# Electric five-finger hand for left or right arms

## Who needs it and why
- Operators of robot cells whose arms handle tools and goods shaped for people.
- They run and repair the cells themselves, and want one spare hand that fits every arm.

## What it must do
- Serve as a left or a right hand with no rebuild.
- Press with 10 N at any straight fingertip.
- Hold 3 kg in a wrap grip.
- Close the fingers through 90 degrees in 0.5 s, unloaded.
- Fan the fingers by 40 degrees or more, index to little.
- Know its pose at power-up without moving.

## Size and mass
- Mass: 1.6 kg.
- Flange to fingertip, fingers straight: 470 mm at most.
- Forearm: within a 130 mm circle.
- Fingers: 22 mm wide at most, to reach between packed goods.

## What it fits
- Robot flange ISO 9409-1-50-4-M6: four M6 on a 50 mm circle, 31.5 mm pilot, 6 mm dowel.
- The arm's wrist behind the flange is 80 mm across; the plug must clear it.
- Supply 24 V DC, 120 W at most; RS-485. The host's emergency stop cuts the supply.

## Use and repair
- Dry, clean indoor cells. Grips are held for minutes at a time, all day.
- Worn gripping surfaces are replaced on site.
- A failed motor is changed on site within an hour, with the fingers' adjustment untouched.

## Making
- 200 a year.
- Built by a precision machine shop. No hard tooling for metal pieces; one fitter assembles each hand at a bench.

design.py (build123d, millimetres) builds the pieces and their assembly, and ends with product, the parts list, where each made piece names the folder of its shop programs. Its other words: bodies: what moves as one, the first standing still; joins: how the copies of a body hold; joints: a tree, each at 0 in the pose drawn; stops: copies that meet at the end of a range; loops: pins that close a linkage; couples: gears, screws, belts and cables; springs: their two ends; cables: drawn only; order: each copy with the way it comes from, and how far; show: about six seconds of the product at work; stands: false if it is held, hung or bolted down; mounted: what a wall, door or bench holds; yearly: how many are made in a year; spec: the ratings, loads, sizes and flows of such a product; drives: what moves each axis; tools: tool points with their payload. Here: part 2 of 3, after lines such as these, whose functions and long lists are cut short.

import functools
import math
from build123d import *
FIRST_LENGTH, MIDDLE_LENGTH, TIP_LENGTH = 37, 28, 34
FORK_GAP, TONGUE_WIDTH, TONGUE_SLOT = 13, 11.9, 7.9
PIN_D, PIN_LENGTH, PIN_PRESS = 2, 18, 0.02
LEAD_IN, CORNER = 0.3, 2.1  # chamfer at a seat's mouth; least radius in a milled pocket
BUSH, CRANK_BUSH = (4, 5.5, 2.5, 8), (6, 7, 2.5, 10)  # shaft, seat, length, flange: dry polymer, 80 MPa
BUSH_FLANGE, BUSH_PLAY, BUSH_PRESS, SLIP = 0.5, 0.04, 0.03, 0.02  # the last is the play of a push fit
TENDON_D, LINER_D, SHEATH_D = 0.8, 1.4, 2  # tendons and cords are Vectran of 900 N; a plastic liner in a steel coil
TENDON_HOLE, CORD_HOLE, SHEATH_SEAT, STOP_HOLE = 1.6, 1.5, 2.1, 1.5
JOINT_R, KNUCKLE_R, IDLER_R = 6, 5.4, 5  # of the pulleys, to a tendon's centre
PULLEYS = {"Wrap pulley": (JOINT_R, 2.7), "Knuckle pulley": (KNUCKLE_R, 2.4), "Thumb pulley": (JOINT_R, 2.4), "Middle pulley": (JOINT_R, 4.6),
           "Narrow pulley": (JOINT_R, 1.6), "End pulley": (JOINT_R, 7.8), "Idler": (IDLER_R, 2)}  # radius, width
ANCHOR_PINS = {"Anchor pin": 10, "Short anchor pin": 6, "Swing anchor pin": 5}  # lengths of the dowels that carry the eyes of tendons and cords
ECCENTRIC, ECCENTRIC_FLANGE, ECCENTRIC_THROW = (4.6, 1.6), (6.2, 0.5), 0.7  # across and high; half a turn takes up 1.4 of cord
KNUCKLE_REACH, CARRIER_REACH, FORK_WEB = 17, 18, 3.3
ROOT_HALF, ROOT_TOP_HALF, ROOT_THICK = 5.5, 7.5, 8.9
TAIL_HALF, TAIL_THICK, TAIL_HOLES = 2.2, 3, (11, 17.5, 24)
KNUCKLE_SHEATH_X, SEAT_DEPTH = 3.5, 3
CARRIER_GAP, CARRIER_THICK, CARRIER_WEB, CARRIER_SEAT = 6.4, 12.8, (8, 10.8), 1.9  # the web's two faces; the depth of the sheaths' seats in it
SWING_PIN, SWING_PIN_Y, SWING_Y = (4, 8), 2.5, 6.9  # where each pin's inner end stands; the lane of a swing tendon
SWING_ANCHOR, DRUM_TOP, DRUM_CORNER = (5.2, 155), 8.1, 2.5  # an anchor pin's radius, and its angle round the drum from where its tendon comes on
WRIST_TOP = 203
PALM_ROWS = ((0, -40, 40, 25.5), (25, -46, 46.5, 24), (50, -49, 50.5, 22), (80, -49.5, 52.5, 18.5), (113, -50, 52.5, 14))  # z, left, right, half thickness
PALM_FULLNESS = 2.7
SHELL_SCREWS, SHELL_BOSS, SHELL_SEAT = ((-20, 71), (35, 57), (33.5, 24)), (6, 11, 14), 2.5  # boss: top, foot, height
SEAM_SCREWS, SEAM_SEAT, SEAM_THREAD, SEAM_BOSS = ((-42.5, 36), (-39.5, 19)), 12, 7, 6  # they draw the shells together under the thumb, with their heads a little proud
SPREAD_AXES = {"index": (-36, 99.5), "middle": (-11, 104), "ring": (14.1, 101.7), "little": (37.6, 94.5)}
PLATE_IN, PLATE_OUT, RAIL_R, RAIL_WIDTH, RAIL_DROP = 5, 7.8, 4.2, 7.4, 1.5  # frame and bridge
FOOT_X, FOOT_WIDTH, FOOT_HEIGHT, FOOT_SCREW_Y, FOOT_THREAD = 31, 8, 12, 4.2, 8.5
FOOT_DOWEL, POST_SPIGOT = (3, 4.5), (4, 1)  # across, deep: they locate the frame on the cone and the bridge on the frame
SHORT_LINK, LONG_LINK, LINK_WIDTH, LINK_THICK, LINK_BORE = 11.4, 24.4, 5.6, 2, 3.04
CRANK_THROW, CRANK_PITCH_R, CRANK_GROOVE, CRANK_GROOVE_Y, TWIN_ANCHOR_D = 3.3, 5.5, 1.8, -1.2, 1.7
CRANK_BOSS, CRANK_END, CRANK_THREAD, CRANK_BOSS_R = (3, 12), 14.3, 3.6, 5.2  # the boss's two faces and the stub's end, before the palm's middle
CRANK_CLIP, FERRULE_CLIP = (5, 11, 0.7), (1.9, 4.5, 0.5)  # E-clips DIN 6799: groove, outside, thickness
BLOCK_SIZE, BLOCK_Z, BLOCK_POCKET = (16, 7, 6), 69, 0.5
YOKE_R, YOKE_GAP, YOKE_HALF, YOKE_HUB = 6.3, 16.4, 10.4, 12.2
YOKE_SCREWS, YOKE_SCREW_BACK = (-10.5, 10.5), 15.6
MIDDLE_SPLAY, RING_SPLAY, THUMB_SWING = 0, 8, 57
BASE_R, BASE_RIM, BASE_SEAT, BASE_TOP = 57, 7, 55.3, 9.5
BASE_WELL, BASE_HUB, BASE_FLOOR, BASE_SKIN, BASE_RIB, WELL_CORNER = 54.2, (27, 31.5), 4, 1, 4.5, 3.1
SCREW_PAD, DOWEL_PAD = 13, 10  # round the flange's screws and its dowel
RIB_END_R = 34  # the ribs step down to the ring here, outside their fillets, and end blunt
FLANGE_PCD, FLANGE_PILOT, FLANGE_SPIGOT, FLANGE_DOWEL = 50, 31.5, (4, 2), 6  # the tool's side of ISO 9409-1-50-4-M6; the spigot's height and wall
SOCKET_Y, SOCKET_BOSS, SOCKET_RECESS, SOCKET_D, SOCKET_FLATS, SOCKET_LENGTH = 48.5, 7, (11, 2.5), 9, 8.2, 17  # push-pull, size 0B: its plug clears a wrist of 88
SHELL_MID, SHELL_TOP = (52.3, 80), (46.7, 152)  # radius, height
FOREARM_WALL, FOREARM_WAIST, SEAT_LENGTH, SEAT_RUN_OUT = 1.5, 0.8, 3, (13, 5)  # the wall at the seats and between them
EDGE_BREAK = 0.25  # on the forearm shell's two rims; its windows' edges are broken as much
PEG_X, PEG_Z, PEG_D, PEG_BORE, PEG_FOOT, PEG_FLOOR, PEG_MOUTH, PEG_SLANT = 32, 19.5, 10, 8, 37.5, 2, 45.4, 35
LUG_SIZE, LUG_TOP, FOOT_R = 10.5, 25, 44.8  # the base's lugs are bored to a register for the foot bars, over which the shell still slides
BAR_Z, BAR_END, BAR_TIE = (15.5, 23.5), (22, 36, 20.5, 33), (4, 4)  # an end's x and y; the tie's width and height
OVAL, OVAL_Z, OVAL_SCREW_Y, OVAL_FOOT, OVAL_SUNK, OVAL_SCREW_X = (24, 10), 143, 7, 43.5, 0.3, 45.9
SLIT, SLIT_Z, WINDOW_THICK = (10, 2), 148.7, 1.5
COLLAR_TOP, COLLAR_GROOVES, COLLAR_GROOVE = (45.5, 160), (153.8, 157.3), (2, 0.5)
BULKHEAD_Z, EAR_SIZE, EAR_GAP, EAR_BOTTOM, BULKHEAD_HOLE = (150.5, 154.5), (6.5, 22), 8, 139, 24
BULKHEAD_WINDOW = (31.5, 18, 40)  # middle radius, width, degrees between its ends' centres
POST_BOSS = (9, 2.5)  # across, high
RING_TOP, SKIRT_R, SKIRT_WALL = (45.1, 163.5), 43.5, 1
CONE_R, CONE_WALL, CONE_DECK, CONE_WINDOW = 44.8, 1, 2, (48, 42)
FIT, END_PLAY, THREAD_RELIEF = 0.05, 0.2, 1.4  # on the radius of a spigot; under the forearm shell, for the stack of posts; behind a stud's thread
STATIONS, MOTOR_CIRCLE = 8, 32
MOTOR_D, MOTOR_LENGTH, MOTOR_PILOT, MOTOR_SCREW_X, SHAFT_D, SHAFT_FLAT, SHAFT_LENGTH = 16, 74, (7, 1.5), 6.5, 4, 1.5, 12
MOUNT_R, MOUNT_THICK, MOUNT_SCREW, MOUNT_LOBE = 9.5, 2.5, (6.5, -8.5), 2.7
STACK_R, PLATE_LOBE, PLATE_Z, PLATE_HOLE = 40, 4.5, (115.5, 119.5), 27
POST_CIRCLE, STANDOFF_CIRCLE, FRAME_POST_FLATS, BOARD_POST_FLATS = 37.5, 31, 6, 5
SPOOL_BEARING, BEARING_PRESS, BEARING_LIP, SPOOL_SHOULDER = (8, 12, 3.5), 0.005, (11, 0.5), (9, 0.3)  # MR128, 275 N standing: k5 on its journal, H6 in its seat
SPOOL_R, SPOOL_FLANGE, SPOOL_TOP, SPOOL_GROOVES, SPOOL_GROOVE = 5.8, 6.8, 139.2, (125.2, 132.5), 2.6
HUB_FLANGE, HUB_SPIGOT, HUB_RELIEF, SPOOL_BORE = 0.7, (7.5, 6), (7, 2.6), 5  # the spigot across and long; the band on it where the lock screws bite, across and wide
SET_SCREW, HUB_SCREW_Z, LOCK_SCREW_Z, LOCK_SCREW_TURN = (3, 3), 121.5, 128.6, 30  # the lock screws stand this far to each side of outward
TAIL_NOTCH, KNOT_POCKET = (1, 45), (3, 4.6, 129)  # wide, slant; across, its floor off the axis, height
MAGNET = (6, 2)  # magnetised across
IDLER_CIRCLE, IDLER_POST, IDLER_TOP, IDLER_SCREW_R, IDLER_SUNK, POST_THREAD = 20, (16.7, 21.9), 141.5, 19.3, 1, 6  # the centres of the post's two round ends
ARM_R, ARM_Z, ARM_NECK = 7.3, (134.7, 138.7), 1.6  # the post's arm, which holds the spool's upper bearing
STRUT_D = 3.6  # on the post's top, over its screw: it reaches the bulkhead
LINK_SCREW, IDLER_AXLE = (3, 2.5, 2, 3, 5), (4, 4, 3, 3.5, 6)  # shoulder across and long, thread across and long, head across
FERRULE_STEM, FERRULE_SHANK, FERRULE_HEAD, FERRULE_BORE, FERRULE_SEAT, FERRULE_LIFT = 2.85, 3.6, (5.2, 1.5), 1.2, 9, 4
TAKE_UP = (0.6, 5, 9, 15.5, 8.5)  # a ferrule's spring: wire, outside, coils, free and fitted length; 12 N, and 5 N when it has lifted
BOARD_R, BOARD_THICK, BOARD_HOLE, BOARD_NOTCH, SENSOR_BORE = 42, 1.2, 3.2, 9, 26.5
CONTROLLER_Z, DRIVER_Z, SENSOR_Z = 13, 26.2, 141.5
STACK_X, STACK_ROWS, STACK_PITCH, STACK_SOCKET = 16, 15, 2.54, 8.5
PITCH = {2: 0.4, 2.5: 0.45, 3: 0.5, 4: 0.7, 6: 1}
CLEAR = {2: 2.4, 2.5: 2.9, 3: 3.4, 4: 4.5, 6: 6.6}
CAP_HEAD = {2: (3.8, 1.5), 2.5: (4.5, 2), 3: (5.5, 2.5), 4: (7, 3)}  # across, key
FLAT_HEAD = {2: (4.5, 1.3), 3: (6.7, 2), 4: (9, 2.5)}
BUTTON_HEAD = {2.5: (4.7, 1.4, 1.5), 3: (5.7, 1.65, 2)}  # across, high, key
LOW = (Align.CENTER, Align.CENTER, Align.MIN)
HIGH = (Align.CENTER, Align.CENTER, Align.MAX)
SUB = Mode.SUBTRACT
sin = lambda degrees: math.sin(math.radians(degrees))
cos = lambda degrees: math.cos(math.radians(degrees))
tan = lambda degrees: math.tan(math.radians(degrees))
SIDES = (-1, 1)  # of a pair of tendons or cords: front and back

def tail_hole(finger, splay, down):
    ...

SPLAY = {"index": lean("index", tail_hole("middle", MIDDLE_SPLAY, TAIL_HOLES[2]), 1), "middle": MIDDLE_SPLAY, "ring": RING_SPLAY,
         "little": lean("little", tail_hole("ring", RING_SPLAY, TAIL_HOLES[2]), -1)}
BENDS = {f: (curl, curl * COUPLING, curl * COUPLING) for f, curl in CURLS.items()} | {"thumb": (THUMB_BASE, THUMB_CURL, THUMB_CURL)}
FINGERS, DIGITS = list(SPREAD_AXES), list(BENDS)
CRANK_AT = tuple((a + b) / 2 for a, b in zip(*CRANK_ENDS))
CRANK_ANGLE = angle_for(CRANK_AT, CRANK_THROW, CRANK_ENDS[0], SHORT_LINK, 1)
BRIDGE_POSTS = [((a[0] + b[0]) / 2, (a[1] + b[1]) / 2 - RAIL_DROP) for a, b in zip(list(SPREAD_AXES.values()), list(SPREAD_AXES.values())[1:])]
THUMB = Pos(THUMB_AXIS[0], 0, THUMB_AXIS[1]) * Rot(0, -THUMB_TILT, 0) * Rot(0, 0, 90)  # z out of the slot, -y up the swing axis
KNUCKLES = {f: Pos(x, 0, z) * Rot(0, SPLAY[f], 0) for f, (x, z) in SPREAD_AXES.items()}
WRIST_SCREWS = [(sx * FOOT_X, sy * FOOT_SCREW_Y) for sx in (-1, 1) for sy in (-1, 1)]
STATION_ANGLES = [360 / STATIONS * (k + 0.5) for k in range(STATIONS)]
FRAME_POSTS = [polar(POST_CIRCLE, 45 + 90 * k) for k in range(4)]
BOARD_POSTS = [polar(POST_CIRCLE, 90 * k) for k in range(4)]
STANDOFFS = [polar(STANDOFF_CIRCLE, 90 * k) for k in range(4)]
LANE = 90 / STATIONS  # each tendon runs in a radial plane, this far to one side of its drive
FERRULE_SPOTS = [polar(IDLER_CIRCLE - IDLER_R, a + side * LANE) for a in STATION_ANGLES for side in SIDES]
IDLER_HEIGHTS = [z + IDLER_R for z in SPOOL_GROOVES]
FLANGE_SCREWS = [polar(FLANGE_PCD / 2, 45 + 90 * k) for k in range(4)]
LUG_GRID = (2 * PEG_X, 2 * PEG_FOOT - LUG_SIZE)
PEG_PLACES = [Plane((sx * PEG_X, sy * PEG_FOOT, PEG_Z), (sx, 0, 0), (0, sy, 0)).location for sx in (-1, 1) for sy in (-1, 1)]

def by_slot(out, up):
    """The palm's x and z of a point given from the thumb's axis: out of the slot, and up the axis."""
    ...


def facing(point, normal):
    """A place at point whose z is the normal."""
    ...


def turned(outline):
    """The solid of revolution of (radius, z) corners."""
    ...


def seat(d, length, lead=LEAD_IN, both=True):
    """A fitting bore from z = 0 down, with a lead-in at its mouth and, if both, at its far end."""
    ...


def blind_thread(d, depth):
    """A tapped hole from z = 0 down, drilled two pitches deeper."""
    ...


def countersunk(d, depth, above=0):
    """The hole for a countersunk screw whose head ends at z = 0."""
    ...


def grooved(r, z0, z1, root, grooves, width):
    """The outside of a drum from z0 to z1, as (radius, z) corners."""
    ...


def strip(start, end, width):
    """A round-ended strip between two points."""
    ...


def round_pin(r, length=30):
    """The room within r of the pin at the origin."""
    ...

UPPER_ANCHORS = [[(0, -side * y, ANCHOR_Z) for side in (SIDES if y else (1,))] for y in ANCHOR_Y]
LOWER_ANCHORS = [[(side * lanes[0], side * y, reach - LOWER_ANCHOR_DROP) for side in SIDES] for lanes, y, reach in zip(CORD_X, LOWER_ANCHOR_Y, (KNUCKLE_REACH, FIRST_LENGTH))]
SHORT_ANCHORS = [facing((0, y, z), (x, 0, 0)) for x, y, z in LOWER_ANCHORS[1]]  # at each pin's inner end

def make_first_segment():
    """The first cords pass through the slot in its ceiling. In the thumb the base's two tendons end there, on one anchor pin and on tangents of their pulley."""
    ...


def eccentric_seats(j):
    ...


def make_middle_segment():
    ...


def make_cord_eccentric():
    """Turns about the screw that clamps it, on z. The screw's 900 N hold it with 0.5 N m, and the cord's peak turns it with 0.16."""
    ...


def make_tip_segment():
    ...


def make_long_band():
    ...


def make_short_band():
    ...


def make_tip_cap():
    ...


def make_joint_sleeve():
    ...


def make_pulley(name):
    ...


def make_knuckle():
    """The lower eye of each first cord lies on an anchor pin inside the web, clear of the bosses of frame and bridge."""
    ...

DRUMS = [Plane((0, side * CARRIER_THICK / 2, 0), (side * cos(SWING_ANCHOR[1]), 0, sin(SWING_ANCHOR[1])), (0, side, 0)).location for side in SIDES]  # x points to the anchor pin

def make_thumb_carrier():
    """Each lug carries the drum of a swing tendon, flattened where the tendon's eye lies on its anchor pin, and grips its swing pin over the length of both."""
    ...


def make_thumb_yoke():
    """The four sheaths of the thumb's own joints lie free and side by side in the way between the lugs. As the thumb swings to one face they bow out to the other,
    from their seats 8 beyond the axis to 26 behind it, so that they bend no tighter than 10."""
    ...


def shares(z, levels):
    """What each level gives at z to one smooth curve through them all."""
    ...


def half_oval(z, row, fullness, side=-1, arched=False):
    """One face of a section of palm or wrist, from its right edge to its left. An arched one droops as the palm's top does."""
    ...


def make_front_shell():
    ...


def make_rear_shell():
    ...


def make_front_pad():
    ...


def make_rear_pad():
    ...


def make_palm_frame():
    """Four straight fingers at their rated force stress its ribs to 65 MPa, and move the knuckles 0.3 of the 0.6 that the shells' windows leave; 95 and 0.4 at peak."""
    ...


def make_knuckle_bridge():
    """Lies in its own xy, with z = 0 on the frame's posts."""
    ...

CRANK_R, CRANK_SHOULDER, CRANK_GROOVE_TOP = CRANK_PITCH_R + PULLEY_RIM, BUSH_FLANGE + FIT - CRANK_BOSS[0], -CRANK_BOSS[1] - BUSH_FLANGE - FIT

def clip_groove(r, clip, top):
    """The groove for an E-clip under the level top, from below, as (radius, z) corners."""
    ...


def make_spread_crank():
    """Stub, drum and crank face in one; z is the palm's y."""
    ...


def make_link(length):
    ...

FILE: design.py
BLOCK_SHEATH_Y = CRANK_GROOVE_Y + PLATE_IN + BLOCK_POCKET


def make_sheath_block():
    """Stops the spread tendons' sheaths; y = 0 lies on the frame."""
    with BuildPart() as part:
        Box(*BLOCK_SIZE, align=(Align.CENTER, Align.MIN, Align.CENTER))
        Cylinder(2.5 / 2, 2 * BLOCK_SIZE[1], rotation=(90, 0, 0), mode=SUB)
        with Locations(*((side * CRANK_PITCH_R, BLOCK_SHEATH_Y, -BLOCK_SIZE[2] / 2) for side in (-1, 1))):
            Cylinder(SHEATH_SEAT / 2, SEAT_DEPTH, align=LOW, mode=SUB)
            Cylinder(STOP_HOLE / 2, BLOCK_SIZE[2], align=LOW, mode=SUB)
    return part.part


# ---- Wrist and forearm
def oval(z, a, b, fullness):
    return Wire([half_oval(z, lambda _: (-a, a, b), fullness, side) for side in (-1, 1)])


def make_wrist_cone():
    _, _, a, b = PALM_ROWS[0]
    bore, ceiling = SKIRT_R - SKIRT_WALL, WRIST_TOP - CONE_DECK
    with BuildPart() as part:
        add(Solid.make_loft([oval(RING_TOP[1], CONE_R, CONE_R, 2), oval(WRIST_TOP, a, b, PALM_FULLNESS)], ruled=True))
        add(turned([(0, BULKHEAD_Z[1]), (SKIRT_R - LEAD_IN, BULKHEAD_Z[1]), (SKIRT_R, BULKHEAD_Z[1] + LEAD_IN), (SKIRT_R, RING_TOP[1]), (0, RING_TOP[1])]))
        with BuildPart(mode=SUB):
            add(Solid.make_loft([oval(RING_TOP[1], CONE_R - CONE_WALL, CONE_R - CONE_WALL, 2), oval(WRIST_TOP, a - CONE_WALL, b - CONE_WALL, PALM_FULLNESS)], ruled=True))
            with Locations((0, 0, RING_TOP[1])):
                Cylinder(bore, ceiling - RING_TOP[1], align=LOW, mode=Mode.INTERSECT)
                Cylinder(bore, RING_TOP[1] - BULKHEAD_Z[1], align=HIGH)
        with BuildSketch(Plane.XY.offset(ceiling)):
            RectangleRounded(*CONE_WINDOW, 8)
            with Locations(*WRIST_SCREWS):
                Circle(CLEAR[3] / 2)
            with Locations((-FOOT_X, 0), (FOOT_X, 0)):
                Circle((FOOT_DOWEL[0] + SLIP) / 2)
        extrude(amount=CONE_DECK, mode=SUB)
    return part.part


def make_dark_ring():
    bore, top = SKIRT_R + 2 * FIT, RING_TOP[1] - 2 * FIT
    return turned([(bore, COLLAR_TOP[1]), (COLLAR_TOP[0] - FIT, COLLAR_TOP[1]), (RING_TOP[0], top), (bore, top)])


def collar_r(z):
    return SHELL_TOP[0] + (COLLAR_TOP[0] - SHELL_TOP[0]) * (z - SHELL_TOP[1]) / (COLLAR_TOP[1] - SHELL_TOP[1])


def make_bulkhead():
    spigot, recess, (under, floor) = SHELL_TOP[0] - FOREARM_WALL - FIT, SKIRT_R + FIT, BULKHEAD_Z
    with BuildPart() as part:
        with BuildSketch(Plane.XZ):
            Polygon((BULKHEAD_HOLE / 2, under), (spigot - LEAD_IN, under), (spigot, under + LEAD_IN), (spigot, SHELL_TOP[1]), SHELL_TOP, COLLAR_TOP,
                    (recess + LEAD_IN, COLLAR_TOP[1]), (recess, COLLAR_TOP[1] - LEAD_IN), (recess, floor), (BULKHEAD_HOLE / 2, floor), align=None)
            with Locations(*((collar_r(z) + COLLAR_GROOVE[0] / 2 - COLLAR_GROOVE[1], z) for z in COLLAR_GROOVES)):
                Circle(COLLAR_GROOVE[0] / 2, mode=SUB)
        revolve(axis=Axis.Z)
        with BuildSketch(Plane.XY.offset(EAR_BOTTOM)):
            with GridLocations(2 * OVAL_FOOT - EAR_SIZE[0], (EAR_SIZE[1] + EAR_GAP) / 2, 2, 2):
                RectangleRounded(EAR_SIZE[0], (EAR_SIZE[1] - EAR_GAP) / 2, 1.5)
        extrude(amount=under - EAR_BOTTOM)
        with Locations((0, -OVAL_SCREW_Y, OVAL_Z), (0, OVAL_SCREW_Y, OVAL_Z)):
            add(round_pin(3 / 2, 100), mode=SUB)
        with Locations(*((x, y, under) for x, y in FRAME_POSTS)):
            Cylinder(POST_BOSS[0] / 2, POST_BOSS[1], align=HIGH)
            Cylinder(4 / 2, 2 * (floor - under), mode=SUB)
        with BuildSketch(Plane.XY.offset(under)):
            with Locations(*FERRULE_SPOTS):
                Circle((FERRULE_STEM + FIT) / 2)
            with Locations(*WRIST_SCREWS):
                Circle(CLEAR[3] / 2)
            for middle in (90, 270):
                SlotArc(Edge.make_circle(BULKHEAD_WINDOW[0], start_angle=middle - BULKHEAD_WINDOW[2] / 2, end_angle=middle + BULKHEAD_WINDOW[2] / 2), BULKHEAD_WINDOW[1])
        extrude(amount=floor - under, mode=SUB)
    return part.part


FLANK = ((BASE_R, BASE_RIM), SHELL_MID, SHELL_TOP)
SEATS = ((BASE_SEAT, BASE_RIM + SEAT_LENGTH), (SHELL_TOP[0] - FOREARM_WALL, SHELL_TOP[1] - SEAT_LENGTH))  # where each ends


def forearm_r(z):
    return sum(r * share for (r, _), share in zip(FLANK, shares(z, [level for _, level in FLANK])))


SKIN = [(round(forearm_r(z), 2), z) for z in (BASE_RIM + EDGE_BREAK, SHELL_MID[1], SHELL_TOP[1] - EDGE_BREAK)]  # the flank between its broken rims
LINING = [(round(forearm_r(z) - FOREARM_WAIST, 2), z) for z in (SEATS[0][1] + SEAT_RUN_OUT[0], SHELL_MID[1], SEATS[1][1] - SEAT_RUN_OUT[1])]


def make_forearm_shell():
    with BuildPart() as part:
        with BuildSketch(Plane.XZ.rotated((0, 0, 35))):
            with BuildLine():
                Spline(*SKIN)
                Polyline(SKIN[2], (SHELL_TOP[0] - EDGE_BREAK, SHELL_TOP[1]), (SEATS[1][0], SHELL_TOP[1]), SEATS[1], LINING[2])
                Spline(*LINING)
                Polyline(LINING[0], SEATS[0], (BASE_SEAT, BASE_RIM + LEAD_IN), (BASE_SEAT + LEAD_IN, BASE_RIM), (BASE_R - EDGE_BREAK, BASE_RIM), SKIN[0])
            make_face()
        revolve(axis=Axis.Z)
        with BuildSketch(Plane.XZ):
            with Locations((-PEG_X, PEG_Z), (PEG_X, PEG_Z)):
                Circle(PEG_D / 2)
            with Locations((0, SLIT_Z)):
                SlotOverall(*SLIT)
        extrude(amount=BASE_R, both=True, mode=SUB)
        with BuildSketch(Plane.YZ):
            with Locations((0, OVAL_Z)):
                SlotOverall(*OVAL)
        extrude(amount=BASE_R, both=True, mode=SUB)
    return part.part


def make_oval_insert():
    """Keys the shell to the bulkhead; z points out of the forearm from the bulkhead's ear."""
    r = forearm_r(OVAL_Z) - OVAL_SUNK
    with BuildPart() as part:
        with BuildSketch():
            SlotOverall(OVAL[0] - 4 * FIT, OVAL[1] - 4 * FIT)
        extrude(amount=5)
        with Locations((0, 0, -OVAL_FOOT)):
            Cylinder(r, 2 * OVAL[1], rotation=(90, 0, 0), mode=Mode.INTERSECT)
        with Locations(*((side * OVAL_SCREW_Y, 0, OVAL_SCREW_X - OVAL_FOOT) for side in (-1, 1))):
            add(countersunk(3, 5, 1.5), mode=SUB)
    return part.part


def make_light_window():
    with BuildPart() as part:
        with BuildSketch():
            SlotOverall(SLIT[0] - 4 * FIT, SLIT[1] - 4 * FIT)
        extrude(amount=-WINDOW_THICK)
    return part.part


def make_shell_peg():
    """A cup that passes through the shell and is screwed to a lug of the base; its mouth is slanted to the shell."""
    r, length = PEG_D / 2 - FIT, PEG_MOUTH - PEG_FOOT
    with BuildPart() as part:
        add(turned([(CLEAR[4] / 2, 0), (r - LEAD_IN, 0), (r, LEAD_IN), (r, 2 * length), (PEG_BORE / 2, 2 * length), (PEG_BORE / 2, PEG_FLOOR), (CLEAR[4] / 2, PEG_FLOOR)]))
        split(bisect_by=Plane((0, 0, length), z_dir=(sin(PEG_SLANT), 0, cos(PEG_SLANT))), keep=Keep.BOTTOM)
    return part.part


def make_base_plate():
    """Is bolted to the arm first, from inside; the hand is then set on its lugs and held by the four pegs' screws."""
    spigot, rim, pilot, (low, wall) = BASE_SEAT - FIT, BASE_RIM - END_PLAY, (FLANGE_PILOT - SLIP) / 2, FLANGE_SPIGOT
    with BuildPart() as part:
        add(turned([(0, 0), (pilot - wall, 0), (pilot - wall, -low), (pilot - LEAD_IN, -low), (pilot, LEAD_IN - low), (pilot, 0), (BASE_R - LEAD_IN, 0),
                    (BASE_R, LEAD_IN), (BASE_R, rim - LEAD_IN), (BASE_R - LEAD_IN, rim), (spigot, rim), (spigot, BASE_TOP - LEAD_IN),
                    (spigot - LEAD_IN, BASE_TOP), (0, BASE_TOP)]))
        with BuildSketch(Plane.XY.offset(BASE_FLOOR)):
            Circle(RIB_END_R)
        extrude(amount=BASE_TOP, mode=SUB)
        with BuildSketch(Plane.XY.offset(BASE_SKIN)):  # wells between four ribs, and inside the ring that lies on the arm's flange
            Circle(BASE_WELL)
            for turn in (45, -45):
                Rectangle(2 * BASE_R, BASE_RIB, rotation=turn, mode=SUB)
            Circle(BASE_HUB[1], mode=SUB)
            Circle(BASE_HUB[0])
            with Locations(*FLANGE_SCREWS):
                Circle(SCREW_PAD / 2, mode=SUB)
            with Locations((FLANGE_PCD / 2, 0)):
                Circle(DOWEL_PAD / 2, mode=SUB)
            with Locations((0, SOCKET_Y)):
                Circle(SOCKET_BOSS, mode=SUB)
            with GridLocations(*LUG_GRID, 2, 2):
                Rectangle(LUG_SIZE, LUG_SIZE, mode=SUB)
            offset(amount=-WELL_CORNER)
            offset(amount=WELL_CORNER)
        extrude(amount=BASE_TOP, mode=SUB)
        with BuildSketch(Plane.XY.offset(BASE_TOP)):
            with GridLocations(*LUG_GRID, 2, 2):
                Rectangle(LUG_SIZE, LUG_SIZE)
        extrude(amount=LUG_TOP - BASE_TOP)
        with Locations((0, 0, LUG_TOP)):
            add(seat(2 * (FOOT_R + FIT), LUG_TOP - BAR_Z[0], both=False), mode=SUB)
        with Locations(*PEG_PLACES):
            Cylinder(CLEAR[4] / 2, LUG_SIZE, align=HIGH, mode=SUB)
        with Locations((0, SOCKET_Y)):
            Cylinder(SOCKET_RECESS[0] / 2, SOCKET_RECESS[1], align=LOW, mode=SUB)
        with BuildSketch():
            with Locations((0, SOCKET_Y)):
                Circle(SOCKET_D / 2 + FIT)
                Rectangle(2 * SOCKET_D, SOCKET_FLATS + 2 * FIT, mode=Mode.INTERSECT)
            with Locations(*FLANGE_SCREWS):
                Circle(CLEAR[6] / 2)
            with Locations((FLANGE_PCD / 2, 0)):
                Circle(FLANGE_DOWEL / 2)
        extrude(amount=BASE_TOP, mode=SUB)
    return part.part


def make_foot_bar():
    """Carries two long posts. Its round ends lie in the register of the base's lugs, and the pegs' screws draw it in."""
    (under, top), (x0, x1, y0, y1), posts = BAR_Z, BAR_END, FRAME_POSTS[:2]
    with BuildPart() as part:
        with BuildSketch(Plane.XY.offset(under)):
            with Locations(*((side * (x0 + x1) / 2, (y0 + y1) / 2) for side in SIDES)):
                Rectangle(x1 - x0, y1 - y0)
            Circle(FOOT_R, mode=Mode.INTERSECT)
        extrude(amount=top - under)
        with Locations((0, posts[0][1], top)):
            Box(2 * x0, *BAR_TIE, align=HIGH)
        with Locations(*(facing((x, y, under + END_PLAY), (0, 0, -1)) for x, y in posts)):
            add(countersunk(4, top - under, END_PLAY), mode=SUB)
        with Locations(*PEG_PLACES[1::2]):
            Cylinder(4 / 2, PEG_FOOT - y0, align=HIGH, mode=SUB)
    return part.part


def station(angle):
    """A drive's place: y points outward through its motor."""
    return Rot(0, 0, angle - 90)


POST_FACE = PULLEYS["Idler"][1] / 2 + BUSH_FLANGE + FIT  # from an idler's middle
MOUNT_SCREWS = [(side * MOUNT_SCREW[0], MOUNT_SCREW[1]) for side in SIDES]


def post_plan(more=0):
    """An idler post's section: a wedge whose faces lie along its two lanes."""
    ends = [(r, r * sin(LANE) - POST_FACE + more) for r in IDLER_POST]
    corners = [(half * cos(LANE), r - half * sin(LANE)) for r, half in ends]
    with BuildSketch() as sketch:
        Polygon(*corners, *((-x, y) for x, y in corners[::-1]), align=None)
        for r, half in ends:
            with Locations((0, r)):
                Circle(half)
    return sketch.sketch


def bearing_seat():
    """From z = 0 down, with the lip that the outer ring stops on."""
    (_, outside, width), (lip, thick) = SPOOL_BEARING, BEARING_LIP
    r = (outside + BEARING_PRESS) / 2
    return turned([(0, 0), (r + LEAD_IN, 0), (r, -LEAD_IN), (r, -width), (lip / 2, -width), (lip / 2, -width - thick), (0, -width - thick)])


def make_motor_plate():
    under, top = PLATE_Z
    with BuildPart() as part:
        with BuildSketch(Plane.XY.offset(under)) as plan:
            Circle(STACK_R)
            with Locations(*FRAME_POSTS, *BOARD_POSTS):
                Circle(PLATE_LOBE)
            fillet([v for v in plan.vertices() if abs(math.hypot(v.X, v.Y) - STACK_R) < 0.01], PLATE_LOBE)
            Circle(PLATE_HOLE / 2, mode=SUB)
            with Locations(*FRAME_POSTS):
                Circle(CLEAR[4] / 2, mode=SUB)
            with Locations(*BOARD_POSTS, *STANDOFFS):
                Circle(3 / 2, mode=SUB)
            with Locations(*map(station, STATION_ANGLES)):
                with Locations(*((x, MOTOR_CIRCLE + y) for x, y in MOUNT_SCREWS)):
                    Circle(2.5 / 2, mode=SUB)
                with Locations((0, IDLER_SCREW_R)):
                    Circle(CLEAR[3] / 2, mode=SUB)
        extrude(amount=top - under)
        with Locations(*(station(angle) * Pos(0, MOTOR_CIRCLE, top) for angle in STATION_ANGLES)):
            add(bearing_seat(), mode=SUB)
        with BuildSketch(Plane.XY.offset(top)):  # a pocket locates and clocks each idler post
            with Locations(*map(station, STATION_ANGLES)):
                add(post_plan(SLIP))
        extrude(amount=-IDLER_SUNK, mode=SUB)
    return part.part


def make_motor_mount():
    """Lies on a gear motor's face, and is screwed to the plate from below: with one set screw undone the motor draws out of its spool, and the tendons stay on."""
    with BuildPart() as part:
        with BuildSketch():
            Circle(MOUNT_R)
            for x, y in MOUNT_SCREWS:
                SlotCenterPoint((x / 2, y / 2), (x, y), 2 * MOUNT_LOBE)
            Circle(MOTOR_PILOT[0] / 2 + 2 * FIT, mode=SUB)
            with Locations(*MOUNT_SCREWS):
                Circle(CLEAR[2.5] / 2, mode=SUB)
        extrude(amount=MOUNT_THICK)
        with Locations(*((side * MOTOR_SCREW_X, 0, MOUNT_THICK - 2 * FIT) for side in SIDES)):
            add(countersunk(2, MOUNT_THICK, 2 * FIT), mode=SUB)
    return part.part


def stud(size, foot, length):
    """A threaded end from foot up, with its relief and chamfer, as (radius, z) corners."""
    r, pitch = size / 2, PITCH[size]
    return [(r - 0.7 * pitch, foot), (r - 0.7 * pitch, foot + THREAD_RELIEF), (r, foot + THREAD_RELIEF), (r, foot + length - pitch), (r - pitch, foot + length)]


def make_post(flats, length, size, stud_length, depth):
    """A hexagon spacer standing on z = 0: tapped below, a stud on top."""
    with BuildPart() as part:
        with BuildSketch():
            RegularPolygon(flats / 2, 6, major_radius=False)
        extrude(amount=length)
        add(turned([(0, length), *stud(size, length, stud_length), (0, length + stud_length)]))
        with Locations(Rot(180, 0, 0)):
            add(blind_thread(size, depth), mode=SUB)
    return part.part


LONG_POST = (FRAME_POST_FLATS, PLATE_Z[0] - BAR_Z[1], 4, 11, 10)
SHORT_POST = (FRAME_POST_FLATS, BULKHEAD_Z[0] - POST_BOSS[1] - PLATE_Z[1], 4, 6.5, 9)
WRIST_POST = (BOARD_POST_FLATS, WRIST_TOP - CONE_DECK - BULKHEAD_Z[1], 3, 9, 7.5)
BOARD_POST = (BOARD_POST_FLATS, PLATE_Z[0] - DRIVER_Z - BOARD_THICK, 3, 5.5, 7)
SPOOL_FOOT, SPOOL_BARREL = PLATE_Z[1] - SPOOL_BEARING[2], (PLATE_Z[1] + SPOOL_SHOULDER[1], ARM_Z[0] - SPOOL_SHOULDER[1] - 2 * FIT)
SPOOL_JOURNAL, SPOOL_ROOT = (SPOOL_BEARING[0] + BEARING_PRESS) / 2, SPOOL_R - TENDON_D / 2
HUB_FLOOR, HUB_TOP = (SPOOL_GROOVES[0] + side * SPOOL_GROOVE / 2 for side in SIDES)  # the lower groove's two walls
HUB_SCREW = facing((0, SHAFT_FLAT + SET_SCREW[1], HUB_SCREW_Z), (0, 1, 0))
LOCK_SCREWS = [Rot(0, 0, side * LOCK_SCREW_TURN) * facing((0, HUB_RELIEF[0] / 2 + SET_SCREW[1], LOCK_SCREW_Z), (0, 1, 0)) for side in SIDES]


def tail_notch(z, rise):
    """The two ends, on the -y side, of a slanted notch from the level z by rise. A tendon's tail lies in it, with its knot behind."""
    return [(0, -SPOOL_ROOT, z), (abs(rise) / tan(TAIL_NOTCH[1]), -SPOOL_ROOT, z + rise)]


HUB_NOTCH = tail_notch(HUB_FLOOR + TAIL_NOTCH[0] / 2, -HUB_FLANGE - TAIL_NOTCH[0])
SPOOL_NOTCH = tail_notch(KNOT_POCKET[2], SPOOL_GROOVES[1] - TAIL_NOTCH[0] / 2 - KNOT_POCKET[2])


def notch(ends):
    with BuildPart() as part:
        with BuildSketch(Plane.XZ.offset(SPOOL_ROOT)):
            add(strip(*((x, z) for x, _, z in ends), TAIL_NOTCH[0]))
        extrude(amount=SPOOL_FLANGE)
    return part.part


def hub_spigot():
    """From its foot up, as (radius, z) corners."""
    r, top = (HUB_SPIGOT[0] - SLIP) / 2, HUB_TOP + HUB_SPIGOT[1]
    return [*grooved(r, HUB_TOP, top - LEAD_IN, HUB_RELIEF[0] / 2, [LOCK_SCREW_Z], HUB_RELIEF[1]), (r - LEAD_IN, top)]

def make_spool_hub():
    """The steel lower half of a spool, with the drum of one tendon. The motor's shaft slips into its D-shaped bore, and a set screw on the flat takes the play out.
    The flat bears 220 MPa, and 330 at peak, in a steel that yields at 650. The spool's own two bearings take the tendons' pull."""
    low, (across, step), mouth, flange = SPOOL_BARREL[0], SPOOL_SHOULDER, SHAFT_D / 2 + LEAD_IN, HUB_FLOOR - HUB_FLANGE
    with BuildPart() as part:
        add(turned([(1, SPOOL_FOOT + mouth - 1), (mouth, SPOOL_FOOT), (SPOOL_JOURNAL - LEAD_IN, SPOOL_FOOT), (SPOOL_JOURNAL, SPOOL_FOOT + LEAD_IN), (SPOOL_JOURNAL, low - step),
                    (across / 2, low - step), (across / 2, flange), (SPOOL_FLANGE, flange), (SPOOL_FLANGE, HUB_FLOOR), (SPOOL_ROOT, HUB_FLOOR), (SPOOL_ROOT, HUB_TOP),
                    *hub_spigot(), (1, HUB_TOP + HUB_SPIGOT[1])]))
        with BuildSketch(Plane.XY.offset(SPOOL_FOOT)):
            Circle((SHAFT_D + SLIP) / 2)
            split(bisect_by=Plane.XZ.offset(-SHAFT_FLAT - SLIP / 2))
        extrude(amount=SPOOL_TOP - SPOOL_FOOT, mode=SUB)
        with Locations(HUB_SCREW):
            Cylinder(SET_SCREW[0] / 2, SET_SCREW[1] + SHAFT_FLAT, align=HIGH, mode=SUB)
        add(notch(HUB_NOTCH), mode=SUB)
    return part.part


def make_spool():
    """The upper half, with the other tendon's drum, is the pair's tensioner: turned on the hub's spigot it winds both tendons in, and two cup-point screws lock it there
    with 2.7 N m. Both screws face outward, and are reached with the shell off."""
    high, (across, step), r, floor = SPOOL_BARREL[1], SPOOL_SHOULDER, HUB_SPIGOT[0] / 2, HUB_TOP + HUB_SPIGOT[1] + LEAD_IN
    with BuildPart() as part:
        add(turned([(r + LEAD_IN, HUB_TOP), *grooved(SPOOL_FLANGE, HUB_TOP, high, SPOOL_ROOT, SPOOL_GROOVES[1:], SPOOL_GROOVE),
                    (across / 2, high), (across / 2, high + step), (SPOOL_JOURNAL, high + step), (SPOOL_JOURNAL, SPOOL_TOP - LEAD_IN), (SPOOL_JOURNAL - LEAD_IN, SPOOL_TOP),
                    (MAGNET[0] / 2 + FIT, SPOOL_TOP), (MAGNET[0] / 2 + FIT, SPOOL_TOP - MAGNET[1]), (SPOOL_BORE / 2, SPOOL_TOP - MAGNET[1]),
                    (SPOOL_BORE / 2, floor), (r, floor), (r, HUB_TOP + LEAD_IN)]))
        with Locations(*LOCK_SCREWS):
            Cylinder(SET_SCREW[0] / 2, 2 * SPOOL_ROOT, mode=SUB)
        with Locations(facing((0, -KNOT_POCKET[1], KNOT_POCKET[2]), (0, -1, 0))):
            Cylinder(KNOT_POCKET[0] / 2, SPOOL_FLANGE, align=LOW, mode=SUB)
        add(notch(SPOOL_NOTCH), mode=SUB)
    return part.part


POST_FOOT, AXLE_SUNK = PLATE_Z[1] - IDLER_SUNK, IDLER_AXLE[1] - BUSH[2] - 2 * FIT
AXLES = [Rot(0, 0, side * LANE) * facing((side * POST_FACE, IDLER_CIRCLE, z), (-side, 0, 0)) for side, z in zip(SIDES, IDLER_HEIGHTS)]  # on the post's faces


def make_idler_post():
    """In a drive's place. The upper bearing's pull on its arm and the idlers' pull on its stem nearly cancel.
    Its strut bears on the bulkhead next to the ferrules, and takes the pull with which the tendons draw plate and bulkhead together."""
    with BuildPart() as part:
        with BuildSketch(Plane.XY.offset(POST_FOOT)):
            add(post_plan())
        extrude(amount=IDLER_TOP - POST_FOOT)
        with Locations((0, IDLER_SCREW_R, IDLER_TOP)):
            Cylinder(STRUT_D / 2, BULKHEAD_Z[0] - IDLER_TOP, align=LOW)
        with BuildSketch(Plane.XY.offset(ARM_Z[0])):
            add(post_plan())
            with Locations((0, MOTOR_CIRCLE)):
                Circle(ARM_R)
            with Locations((0, MOTOR_CIRCLE - ARM_R)):
                Rectangle(1, 2)
            offset(amount=ARM_NECK)
            offset(amount=-ARM_NECK)
        extrude(amount=ARM_Z[1] - ARM_Z[0])
        with Locations(facing((0, MOTOR_CIRCLE, ARM_Z[0]), (0, 0, -1))):
            add(bearing_seat(), mode=SUB)
        with Locations(*AXLES):
            Cylinder(IDLER_AXLE[0] / 2, AXLE_SUNK, align=HIGH, mode=SUB)
            Cylinder(IDLER_AXLE[2] / 2, 8, align=HIGH, mode=SUB)
        with Locations(facing((0, IDLER_SCREW_R, POST_FOOT), (0, 0, -1))):
            add(blind_thread(3, POST_THREAD), mode=SUB)
    return part.part


FERRULE_TOP, FERRULE_GROOVE = TAKE_UP[4] + FERRULE_HEAD[1], BULKHEAD_Z[0] - BULKHEAD_Z[1] - FERRULE_LIFT
FERRULE_END = FERRULE_GROOVE - 1.5


def make_ferrule():
    """Carries a sheath's end through the bulkhead, on which its shoulder, z = 0, sits under load. When its tendon slackens, a spring lifts it and takes the slack up."""
    stem, shank, head, floor = FERRULE_STEM / 2, FERRULE_SHANK / 2, FERRULE_HEAD[0] / 2, FERRULE_TOP - FERRULE_SEAT
    return turned([(FERRULE_BORE / 2, FERRULE_END + LEAD_IN), (FERRULE_BORE / 2 + LEAD_IN, FERRULE_END), (stem - LEAD_IN, FERRULE_END), (stem, FERRULE_END + LEAD_IN),
                   *clip_groove(stem, FERRULE_CLIP, FERRULE_GROOVE), (stem, 0), (shank, 0), (shank, TAKE_UP[4]), (head, TAKE_UP[4]), (head, FERRULE_TOP),
                   (SHEATH_SEAT / 2 + LEAD_IN, FERRULE_TOP), (SHEATH_SEAT / 2, FERRULE_TOP - LEAD_IN), (SHEATH_SEAT / 2, floor), (FERRULE_BORE / 2, floor)])


def make_ferrule_spring():
    wire, outside, _, _, fitted = TAKE_UP
    return make_tube(outside - 2 * wire, outside, fitted)


def make_board(screws=BOARD_POSTS, bore=0):
    with BuildPart() as part:
        with BuildSketch():
            Circle(BOARD_R)
            if bore:
                Circle(bore, mode=SUB)
                with Locations((-OVAL_FOOT, 0), (OVAL_FOOT, 0)):  # for the bulkhead's ears
                    RectangleRounded(2 * EAR_SIZE[0] + 1, EAR_SIZE[1] + 1, 1.5, mode=SUB)
            for x, y in FRAME_POSTS:
                SlotCenterPoint((1.2 * x, 1.2 * y), (x, y), BOARD_NOTCH, mode=SUB)
            with Locations(*screws):
                Circle(BOARD_HOLE / 2, mode=SUB)
        extrude(amount=BOARD_THICK)
    return part.part


def make_controller_board():
    return make_board()


def make_driver_board():
    return make_board()


def make_sensor_board():
    return make_board(STANDOFFS, SENSOR_BORE)


# ---- Bought parts
def with_key(outline, key, top, depth):
    with BuildPart() as part:
        add(turned(outline))
        with BuildSketch(Plane.XY.offset(top)):
            RegularPolygon(key / 2, 6, major_radius=False)
        extrude(amount=-depth, mode=SUB)
    return part.part


def make_cap_screw(d, length):
    head, key = CAP_HEAD[d]
    return with_key([(0, -length), (0.38 * d, -length), (d / 2, 0.12 * d - length), (d / 2, 0), (head / 2, 0), (head / 2, d), (0, d)], key, d, 0.55 * d)


def make_flat_screw(d, length):
    head, key = FLAT_HEAD[d]
    return with_key([(0, -length), (0.4 * d, -length), (d / 2, 0.1 * d - length), (d / 2, (d - head) / 2), (head / 2, 0), (0, 0)], key, 0, 0.44 * d)


def make_button_screw(d, length):
    head, high, key = BUTTON_HEAD[d]
    return with_key([(0, -length), (0.38 * d, -length), (d / 2, 0.12 * d - length), (d / 2, 0), (head / 2, 0), (head / 2, 0.2), (0.4 * head, 0.6 * high), (0.2 * head, high), (0, high)], key, high, 0.6 * high)


def make_set_screw(d, length):
    return with_key([(0, -length), (0.38 * d, -length), (d / 2, 0.12 * d - length), (d / 2, 0), (0, 0)], d / 2, 0, 0.4 * d)


def make_shoulder_screw(across, shoulder, d, thread, head):
    """z = 0 is the face that its shoulder stands on."""
    r, top = (across - SLIP) / 2, shoulder + 2
    return with_key([(0, -thread), (d / 2, -thread), (d / 2, 0), (r, 0), (r, shoulder), (head / 2, shoulder), (head / 2, top), (0, top)], 2, top, 1.3)


def make_bush(shaft, outside, length, flange):
    """Stands on its flange."""
    bore, r = (shaft + BUSH_PLAY) / 2, (outside + BUSH_PRESS) / 2
    return turned([(bore, 0), (flange / 2, 0), (flange / 2, BUSH_FLANGE), (r, BUSH_FLANGE), (r, length - LEAD_IN), (r - LEAD_IN / 2, length), (bore, length)])


def make_dowel(d, length):
    return turned([(0, 0), (0.4 * d, 0), (d / 2, 0.1 * d), (d / 2, length - 0.1 * d), (0.4 * d, length), (0, length)])


def make_tube(bore, outside, height):
    return turned([(bore / 2, 0), (outside / 2, 0), (outside / 2, height), (bore / 2, height)])


def make_bearing_ring(size, outer):
    bore, outside, width = size
    race = bore + (outside - bore) / 3
    return make_tube(race + 0.1, outside, width) if outer else make_tube(bore, race, width)


def make_nut(d, flats, height):
    with BuildPart() as part:
        with BuildSketch():
            RegularPolygon(flats / 2, 6, major_radius=False)
            Circle(d / 2, mode=SUB)
        extrude(amount=height)
    return part.part


SPACERS = {"Board spacer": (DRIVER_Z - CONTROLLER_Z - BOARD_THICK, 6), "Sensor standoff": (SENSOR_Z - PLATE_Z[1], 4)}  # length, stud


def make_spacer(length, stud_length):
    """Hexagon spacer M3, tapped below, with a stud on top."""
    with BuildPart() as part:
        with BuildSketch():
            RegularPolygon(5 / 2, 6, major_radius=False)
        extrude(amount=length)
        Cylinder(3 / 2, length + stud_length, align=LOW)
        Cylinder(3 / 2, 6, align=LOW, mode=SUB)
    return part.part


def make_stacking_socket():
    """Hangs under z = 0 and takes the controller board's pins. Its last way is plugged and the header has no pin there, so the board can't go on turned round."""
    with BuildPart() as part:
        Box(2 * STACK_PITCH, STACK_ROWS * STACK_PITCH, STACK_SOCKET, align=HIGH)
        with BuildSketch(Plane.XY.offset(-STACK_SOCKET)):
            with GridLocations(STACK_PITCH, STACK_PITCH, 2, STACK_ROWS):
                Rectangle(0.8, 0.8)
            with Locations((STACK_PITCH / 2, -STACK_PITCH * (STACK_ROWS - 1) / 2)):
                Rectangle(STACK_PITCH, STACK_PITCH, mode=SUB)
        extrude(amount=6.5, mode=SUB)
    return part.part


def make_e_clip(groove, outside, thick):
    with BuildPart() as part:
        with BuildSketch():
            Circle(outside / 2)
            Circle(groove / 2, mode=SUB)
            Rectangle(outside, 0.84 * groove, align=(Align.MIN, Align.CENTER), mode=SUB)
        extrude(amount=thick)
    return part.part


def make_gearmotor():
    """Encoder, motor and planetary head under the mounting face at z = 0."""
    r, pilot = MOTOR_D / 2, MOTOR_PILOT[0] / 2
    with BuildPart() as part:
        add(turned([(0, -MOTOR_LENGTH), (r - 1, -MOTOR_LENGTH), (r - 1, 6 - MOTOR_LENGTH), (r - 0.2, 6 - MOTOR_LENGTH), (r - 0.2, -32), (r, -32), (r, 0), (pilot, 0),
                    (pilot, MOTOR_PILOT[1]), (SHAFT_D / 2 + FIT, MOTOR_PILOT[1]), (SHAFT_D / 2 + FIT, -6), (0, -6)]))
        with GridLocations(2 * MOTOR_SCREW_X, 0, 2, 1):
            Cylinder(2 / 2, 5, align=HIGH, mode=SUB)
    return part.part


def make_gearmotor_shaft():
    with BuildPart() as part:
        add(turned([(0, -5.9), (SHAFT_D / 2, -5.9), (SHAFT_D / 2, SHAFT_LENGTH - LEAD_IN), (SHAFT_D / 2 - LEAD_IN, SHAFT_LENGTH), (0, SHAFT_LENGTH)]))
        with Locations((0, SHAFT_FLAT, MOUNT_THICK)):
            Box(SHAFT_D, 2, SHAFT_LENGTH, align=(Align.CENTER, Align.MIN, Align.MIN), mode=SUB)
    return part.part


SOCKET_THREAD = 9.5


def make_socket():
    """Keyed push-pull socket with two flats; z = 0 is the flange's face against the base."""
    r = SOCKET_D / 2
    with BuildPart() as part:
        add(turned([(0, SOCKET_LENGTH), (3.5, SOCKET_LENGTH), (3.5, SOCKET_THREAD), (r, SOCKET_THREAD), (r, 0), (5, 0), (5, -1.2), (3.5, -1.2), (3.5, 8), (0, 8)]))
        with GridLocations(0, SOCKET_FLATS + 2, 1, 2):
            Box(SOCKET_D, 2, SOCKET_LENGTH, align=LOW, mode=SUB)
        with Locations((0, 0, 8)):
            with PolarLocations(1.3, 4, 45):
                Cylinder(0.35, 4, align=HIGH)
    return part.part


# ---- Where each copy stands
STAND = Pos(0, 0, FLANGE_SPIGOT[0])  # the whole hand stands on its spigot
PALM = Pos(0, 0, WRIST_TOP)
YOKE = PALM * THUMB
ROOTS = {f: PALM * KNUCKLES[f] for f in FINGERS} | {"thumb": YOKE * Rot(0, -THUMB_SWING, 0)}
ALONG_X, ALONG_Y, FLIP = Rot(0, 90, 0), Rot(-90, 0, 0), Rot(180, 0, 0)
FORKS, SEGMENTS = {}, {}  # at each joint: the place of the fork's pin, and of the segment that turns on it
for digit, place in ROOTS.items():
    for j, reach in enumerate((CARRIER_REACH if digit == "thumb" else KNUCKLE_REACH, FIRST_LENGTH, MIDDLE_LENGTH)):
        FORKS[digit, j] = place * Pos(0, 0, reach)
        SEGMENTS[digit, j] = place = FORKS[digit, j] * Rot(BENDS[digit][j], 0, 0)
beside = lambda inner, outer: [(outer, side * (PULLEYS[inner][1] + PULLEYS[outer][1]) / 2) for side in SIDES] + [(inner, 0)]
STACKS = {(d, j): (beside("Thumb pulley" if d == "thumb" else "Knuckle pulley", "Wrap pulley"), beside("Middle pulley", "Narrow pulley"), [("End pulley", 0)])[j] for d, j in FORKS}
ON_PINS = {name: [(at, x) for at, stack in STACKS.items() for wheel, x in stack if wheel == name] for name in PULLEYS}
WHEELS = {name: [FORKS[at] * Pos(x, 0, 0) * ALONG_X for at, x in spots] for name, spots in ON_PINS.items()}
JOINT_BUSHES = [SEGMENTS[at] * facing((side * (TONGUE_WIDTH / 2 + BUSH_FLANGE), 0, 0), (-side, 0, 0)) for at in FORKS for side in SIDES]
TENSIONED = [(f, 1) for f in FINGERS] + [(d, 2) for d in DIGITS]  # the segments in which a pair of cords ends
ECCENTRICS = [SEGMENTS[at] * floor for at in TENSIONED for floor in eccentric_seats(at[1])]
ANCHORS = [(f"{f} root", ROOTS[f] * Pos(0, y, z)) for f in FINGERS for _, y, z in LOWER_ANCHORS[0]] + [  # the body that each is pressed into, and its middle
    (f"{d} {('first', 'middle', 'tip')[j]}", SEGMENTS[d, j] * Pos(*middle)) for d, j in SEGMENTS if j or d == "thumb" for middle in UPPER_ANCHORS[j]]
SWING_ANCHORS = [ROOTS["thumb"] * drum * Pos(SWING_ANCHOR[0], 0) for drum in DRUMS]
on_palm = lambda spot, y: PALM * Pos(spot[0], y, spot[1]) * ALONG_Y
SPREAD_BUSHES = [PALM * facing((x, side * (PLATE_IN - BUSH_FLANGE), z), (0, side, 0)) for side in SIDES for x, z in SPREAD_AXES.values()]
SWING_BUSHES = [YOKE * facing((0, side * (YOKE_GAP / 2 - BUSH_FLANGE), 0), (0, side, 0)) for side in SIDES]
CRANK_BUSHES = [on_palm(CRANK_AT, BUSH_FLANGE - CRANK_BOSS[0]) * FLIP, on_palm(CRANK_AT, -BUSH_FLANGE - CRANK_BOSS[1])]
CRANK = PALM * Pos(CRANK_AT[0], 0, CRANK_AT[1]) * Rot(0, CRANK_ANGLE, 0) * ALONG_Y
CRANK_PINS = [(CRANK_AT[0] + side * CRANK_THROW * sin(CRANK_ANGLE), CRANK_AT[1] + side * CRANK_THROW * cos(CRANK_ANGLE)) for side in (1, -1)]
hole_of = lambda finger, k: (f"{finger} root", tail_hole(finger, SPLAY[finger], TAIL_HOLES[k]))
LINKS = {"Short link-1": (("crank", CRANK_PINS[0]), hole_of("middle", 1)), "Short link-2": (("crank", CRANK_PINS[1]), hole_of("ring", 1)),
         "Long link-1": (hole_of("middle", 2), hole_of("index", 0)), "Long link-2": (hole_of("ring", 2), hole_of("little", 0))}
LINK_PLACES = [on_palm(a, ROOT_THICK / 2 + 0.25) * Rot(0, 0, -math.degrees(math.atan2(b[1] - a[1], b[0] - a[0]))) for (_, a), (_, b) in LINKS.values()]
LINK_PINS = [end for ends in LINKS.values() for end in ends]
BLOCK = PALM * Pos(0, -PLATE_IN - BLOCK_POCKET, BLOCK_Z)
STATION = [station(a) for a in STATION_ANGLES]
SPOOLS = [s * Pos(0, MOTOR_CIRCLE, 0) for s in STATION]
MOTORS = [at * Pos(0, 0, PLATE_Z[0] - MOUNT_THICK) for at in SPOOLS]
SPOOL_BEARINGS = [at * Pos(0, 0, z) for at in SPOOLS for z in (SPOOL_FOOT, ARM_Z[0] - 2 * FIT)]
IDLER_AXLES = [s * axle for s in STATION for axle in AXLES]
FERRULES = [Pos(x, y, BULKHEAD_Z[1]) for x, y in FERRULE_SPOTS]
HALF_TURNS = [Rot(0, 0, 0), Rot(0, 0, 180)]
OVALS = [turn * Plane((OVAL_FOOT, 0, OVAL_Z), (0, 1, 0), (1, 0, 0)).location for turn in HALF_TURNS]

if __name__ == "__main__":
    first, middle, tip, knuckle = make_first_segment(), make_middle_segment(), make_tip_segment(), make_knuckle()
    long_band, short_band, cap, sleeve = make_long_band(), make_short_band(), make_tip_cap(), make_joint_sleeve()
    pulleys, bush, crank_bush = {name: make_pulley(name) for name in PULLEYS}, make_bush(*BUSH), make_bush(*CRANK_BUSH)
    inner_ring, outer_ring = (make_bearing_ring(SPOOL_BEARING, outer) for outer in (False, True))
    short_link, long_link, link_screw, idler_axle = make_link(SHORT_LINK), make_link(LONG_LINK), make_shoulder_screw(*LINK_SCREW), make_shoulder_screw(*IDLER_AXLE)
    motor, motor_shaft, mount, spool, idler_post = make_gearmotor(), make_gearmotor_shaft(), make_motor_mount(), make_spool(), make_idler_post()
    hub, eccentric, set_screw, anchor_pins = make_spool_hub(), make_cord_eccentric(), make_set_screw(*SET_SCREW), {name: make_dowel(PIN_D, length) for name, length in ANCHOR_PINS.items()}
    ferrule, take_up, ferrule_clip, foot_bar = make_ferrule(), make_ferrule_spring(), make_e_clip(*FERRULE_CLIP), make_foot_bar()
    long_post, short_post, board_post, wrist_post = make_post(*LONG_POST), make_post(*SHORT_POST), make_post(*BOARD_POST), make_post(*WRIST_POST)
    spacer, standoff = (make_spacer(*sizes) for sizes in SPACERS.values())
    insert, window, peg, stacking_socket = make_oval_insert(), make_light_window(), make_shell_peg(), make_stacking_socket()
    pin, swing_pin, spread_shaft = make_dowel(PIN_D, PIN_LENGTH), make_dowel(*SWING_PIN), make_dowel(BUSH[0], 16)
    dowel, magnet = make_dowel(FOOT_DOWEL[0], 6), make_dowel(*MAGNET)
    m2, m2_long, m25_short, m25 = make_cap_screw(2, 8), make_cap_screw(2, 16), make_cap_screw(2.5, 6), make_cap_screw(2.5, 8)
    m3_short, m3, m4 = make_cap_screw(3, 8), make_cap_screw(3, 10), make_cap_screw(4, 16)
    m2_flat, m3_flat, m4_flat, m25_button, m3_button = make_flat_screw(2, 6), make_flat_screw(3, 8), make_flat_screw(4, 16), make_button_screw(2.5, 5), make_button_screw(3, 6)
    assembly = Compound(children=[
        make_base_plate(),  # Base plate-1
        make_forearm_shell(),  # Forearm shell-1
        make_bulkhead(),  # Bulkhead-1
        make_dark_ring(),  # Dark ring-1
        make_wrist_cone(),  # Wrist cone-1
        *[at * insert for at in OVALS],  # Oval insert
        *[turn * Pos(0, 0.1 - forearm_r(SLIT_Z), SLIT_Z) * Rot(90, 0, 0) * window for turn in HALF_TURNS],  # Light window
        *[at * peg for at in PEG_PLACES],  # Shell peg
        PALM * make_palm_frame(),  # Palm frame-1
        PALM * Pos(0, PLATE_IN, 0) * Rot(90, 0, 0) * make_knuckle_bridge(),  # Knuckle bridge-1
        PALM * make_front_shell(),  # Front shell-1
        PALM * make_rear_shell(),  # Rear shell-1
        PALM * make_front_pad(),  # Front pad-1
        PALM * make_rear_pad(),  # Rear pad-1
        *[ROOTS[f] * knuckle for f in FINGERS],  # Knuckle
        ROOTS["thumb"] * make_thumb_carrier(),  # Thumb carrier-1
        YOKE * make_thumb_yoke(),  # Thumb yoke-1
        *[ROOTS["thumb"] * facing((0, side * SWING_PIN_Y, 0), (0, side, 0)) * swing_pin for side in SIDES],  # Swing pin
        *[at * bush for at in SWING_BUSHES],  # Swing bush
        *[SEGMENTS[d, 0] * first for d in DIGITS],  # First segment
        *[SEGMENTS[d, 1] * middle for d in DIGITS],  # Middle segment
        *[SEGMENTS[d, 2] * tip for d in DIGITS],  # Tip segment
        *[SEGMENTS[d, 0] * long_band for d in DIGITS],  # Long band
        *[SEGMENTS[d, 1] * short_band for d in DIGITS],  # Short band
        *[SEGMENTS[d, 2] * cap for d in DIGITS],  # Tip cap
        *[at * Pos(-PIN_LENGTH / 2, 0, 0) * ALONG_X * pin for at in FORKS.values()],  # Joint pin
        *[at * ALONG_X * sleeve for at in FORKS.values()],  # Joint sleeve
        *[at * bush for at in JOINT_BUSHES],  # Joint bush
        *[at * pulleys["Wrap pulley"] for at in WHEELS["Wrap pulley"]],  # Wrap pulley
        *[at * pulleys["Knuckle pulley"] for at in WHEELS["Knuckle pulley"]],  # Knuckle pulley
        *[at * pulleys["Thumb pulley"] for at in WHEELS["Thumb pulley"]],  # Thumb pulley
        *[at * pulleys["Middle pulley"] for at in WHEELS["Middle pulley"]],  # Middle pulley
        *[at * pulleys["Narrow pulley"] for at in WHEELS["Narrow pulley"]],  # Narrow pulley
        *[at * pulleys["End pulley"] for at in WHEELS["End pulley"]],  # End pulley
        *[at * Pos(-ANCHOR_PINS["Anchor pin"] / 2, 0, 0) * ALONG_X * anchor_pins["Anchor pin"] for _, at in ANCHORS],  # Anchor pin
        *[SEGMENTS[d, 0] * at * anchor_pins["Short anchor pin"] for d in DIGITS for at in SHORT_ANCHORS],  # Short anchor pin
        *[at * Pos(0, 0, DRUM_TOP - CARRIER_THICK / 2) * FLIP * anchor_pins["Swing anchor pin"] for at in SWING_ANCHORS],  # Swing anchor pin
        *[at * eccentric for at in ECCENTRICS],  # Cord eccentric
        *[at * Pos(0, 0, ECCENTRIC[1]) * m25_button for at in ECCENTRICS],  # Cord screw
        *[on_palm(spot, -8) * spread_shaft for spot in SPREAD_AXES.values()],  # Spread shaft
        *[at * bush for at in SPREAD_BUSHES],  # Spread bush
        CRANK * make_spread_crank(),  # Spread crank-1
        *[at * crank_bush for at in CRANK_BUSHES],  # Crank bush
        CRANK * Pos(0, 0, CRANK_GROOVE_TOP - CRANK_CLIP[2]) * make_e_clip(*CRANK_CLIP),  # Crank clip-1
        *[at * short_link for at in LINK_PLACES[:2]],  # Short link
        *[at * long_link for at in LINK_PLACES[2:]],  # Long link
        *[on_palm(spot, ROOT_THICK / 2) * link_screw for _, spot in LINK_PINS],  # Shoulder screw
        BLOCK * make_sheath_block(),  # Sheath block-1
        make_motor_plate(),  # Motor plate-1
        *[at * motor for at in MOTORS],  # Gearmotor
        *[at * motor_shaft for at in MOTORS],  # Gearmotor shaft
        *[at * mount for at in MOTORS],  # Motor mount
        *[at * hub for at in SPOOLS],  # Spool hub
        *[at * spool for at in SPOOLS],  # Spool
        *[at * outer_ring for at in SPOOL_BEARINGS],  # Spool bearing outer ring
        *[at * inner_ring for at in SPOOL_BEARINGS],  # Spool bearing inner ring
        *[at * Pos(0, 0, SPOOL_TOP - MAGNET[1]) * magnet for at in SPOOLS],  # Spool magnet
        *[at * HUB_SCREW * set_screw for at in SPOOLS],  # Hub screw
        *[at * screw * set_screw for at in SPOOLS for screw in LOCK_SCREWS],  # Lock screw
        *[s * idler_post for s in STATION],  # Idler post
        *[at * Pos(0, 0, POST_FACE) * pulleys["Idler"] for at in IDLER_AXLES],  # Idler
        *[at * Pos(0, 0, FIT) * bush for at in IDLER_AXLES],  # Idler bush
        *[at * Pos(0, 0, -AXLE_SUNK) * idler_axle for at in IDLER_AXLES],  # Idler axle
        *[at * ferrule for at in FERRULES],  # Ferrule
        *[at * take_up for at in FERRULES],  # Ferrule spring
        *[Rot(0, 0, a + side * LANE) * Pos(IDLER_CIRCLE - IDLER_R, 0, BULKHEAD_Z[0] - FERRULE_LIFT - FERRULE_CLIP[2]) * Rot(0, 0, 180) * ferrule_clip for a in STATION_ANGLES for side in SIDES],  # Ferrule clip
        *[turn * foot_bar for turn in HALF_TURNS],  # Foot bar
        *[Pos(x, y, BAR_Z[1]) * long_post for x, y in FRAME_POSTS],  # Long post
        *[Pos(x, y, PLATE_Z[1]) * short_post for x, y in FRAME_POSTS],  # Short post
        *[Pos(x, y, BULKHEAD_Z[1]) * wrist_post for x, y in WRIST_SCREWS],  # Wrist post
        *[Pos(x, y, DRIVER_Z + BOARD_THICK) * board_post for x, y in BOARD_POSTS],  # Board post
        *[Pos(x, y, CONTROLLER_Z + BOARD_THICK) * spacer for x, y in BOARD_POSTS],  # Board spacer
        *[Pos(x, y, SENSOR_Z) * FLIP * standoff for x, y in STANDOFFS],  # Sensor standoff
        Pos(0, 0, CONTROLLER_Z) * make_controller_board(),  # Controller board-1
        Pos(0, 0, DRIVER_Z) * make_driver_board(),  # Driver board-1
        *[Pos(side * STACK_X, 0, DRIVER_Z) * stacking_socket for side in (1, -1)],  # Stacking socket
        Pos(0, 0, SENSOR_Z) * make_sensor_board(),  # Sensor board-1
        Pos(0, SOCKET_Y, SOCKET_RECESS[1]) * make_socket(),  # Supply socket-1
        Pos(0, SOCKET_Y, BASE_TOP) * make_nut(SOCKET_D, 11, 2),  # Socket nut-1
        *[PALM * Pos(side * FOOT_X, 0, END_PLAY - CONE_DECK) * dowel for side in (-1, 1)],  # Wrist dowel
        *[Pos(x, y, BULKHEAD_Z[0]) * FLIP * m3 for x, y in WRIST_SCREWS],  # Wrist screw
        *[on_palm(spot, side * (PLATE_OUT + SHELL_SEAT)) * Rot(90 - 90 * side, 0, 0) * m2 for side in (-1, 1) for spot in SHELL_SCREWS],  # Shell screw
        *[at * m25 for at in [*(on_palm(spot, PLATE_OUT) for spot in BRIDGE_POSTS), on_palm((0, BLOCK_Z), -PLATE_OUT) * FLIP]],  # Frame screw
        *[on_palm(by_slot(-YOKE_SCREW_BACK, -y), -PLATE_OUT) * FLIP * m3 for y in YOKE_SCREWS],  # Yoke screw
        *[on_palm(spot, SEAM_SEAT) * m2_long for spot in SEAM_SCREWS],  # Seam screw
        *[at * Pos(side * MOTOR_SCREW_X, 0, MOUNT_THICK - 2 * FIT) * m2_flat for at in MOTORS for side in SIDES],  # Motor screw
        *[at * Pos(*spot) * FLIP * m25_short for at in MOTORS for spot in MOUNT_SCREWS],  # Mount screw

        *[s * Pos(0, IDLER_SCREW_R, PLATE_Z[0]) * FLIP * m3_short for s in STATION],  # Idler screw
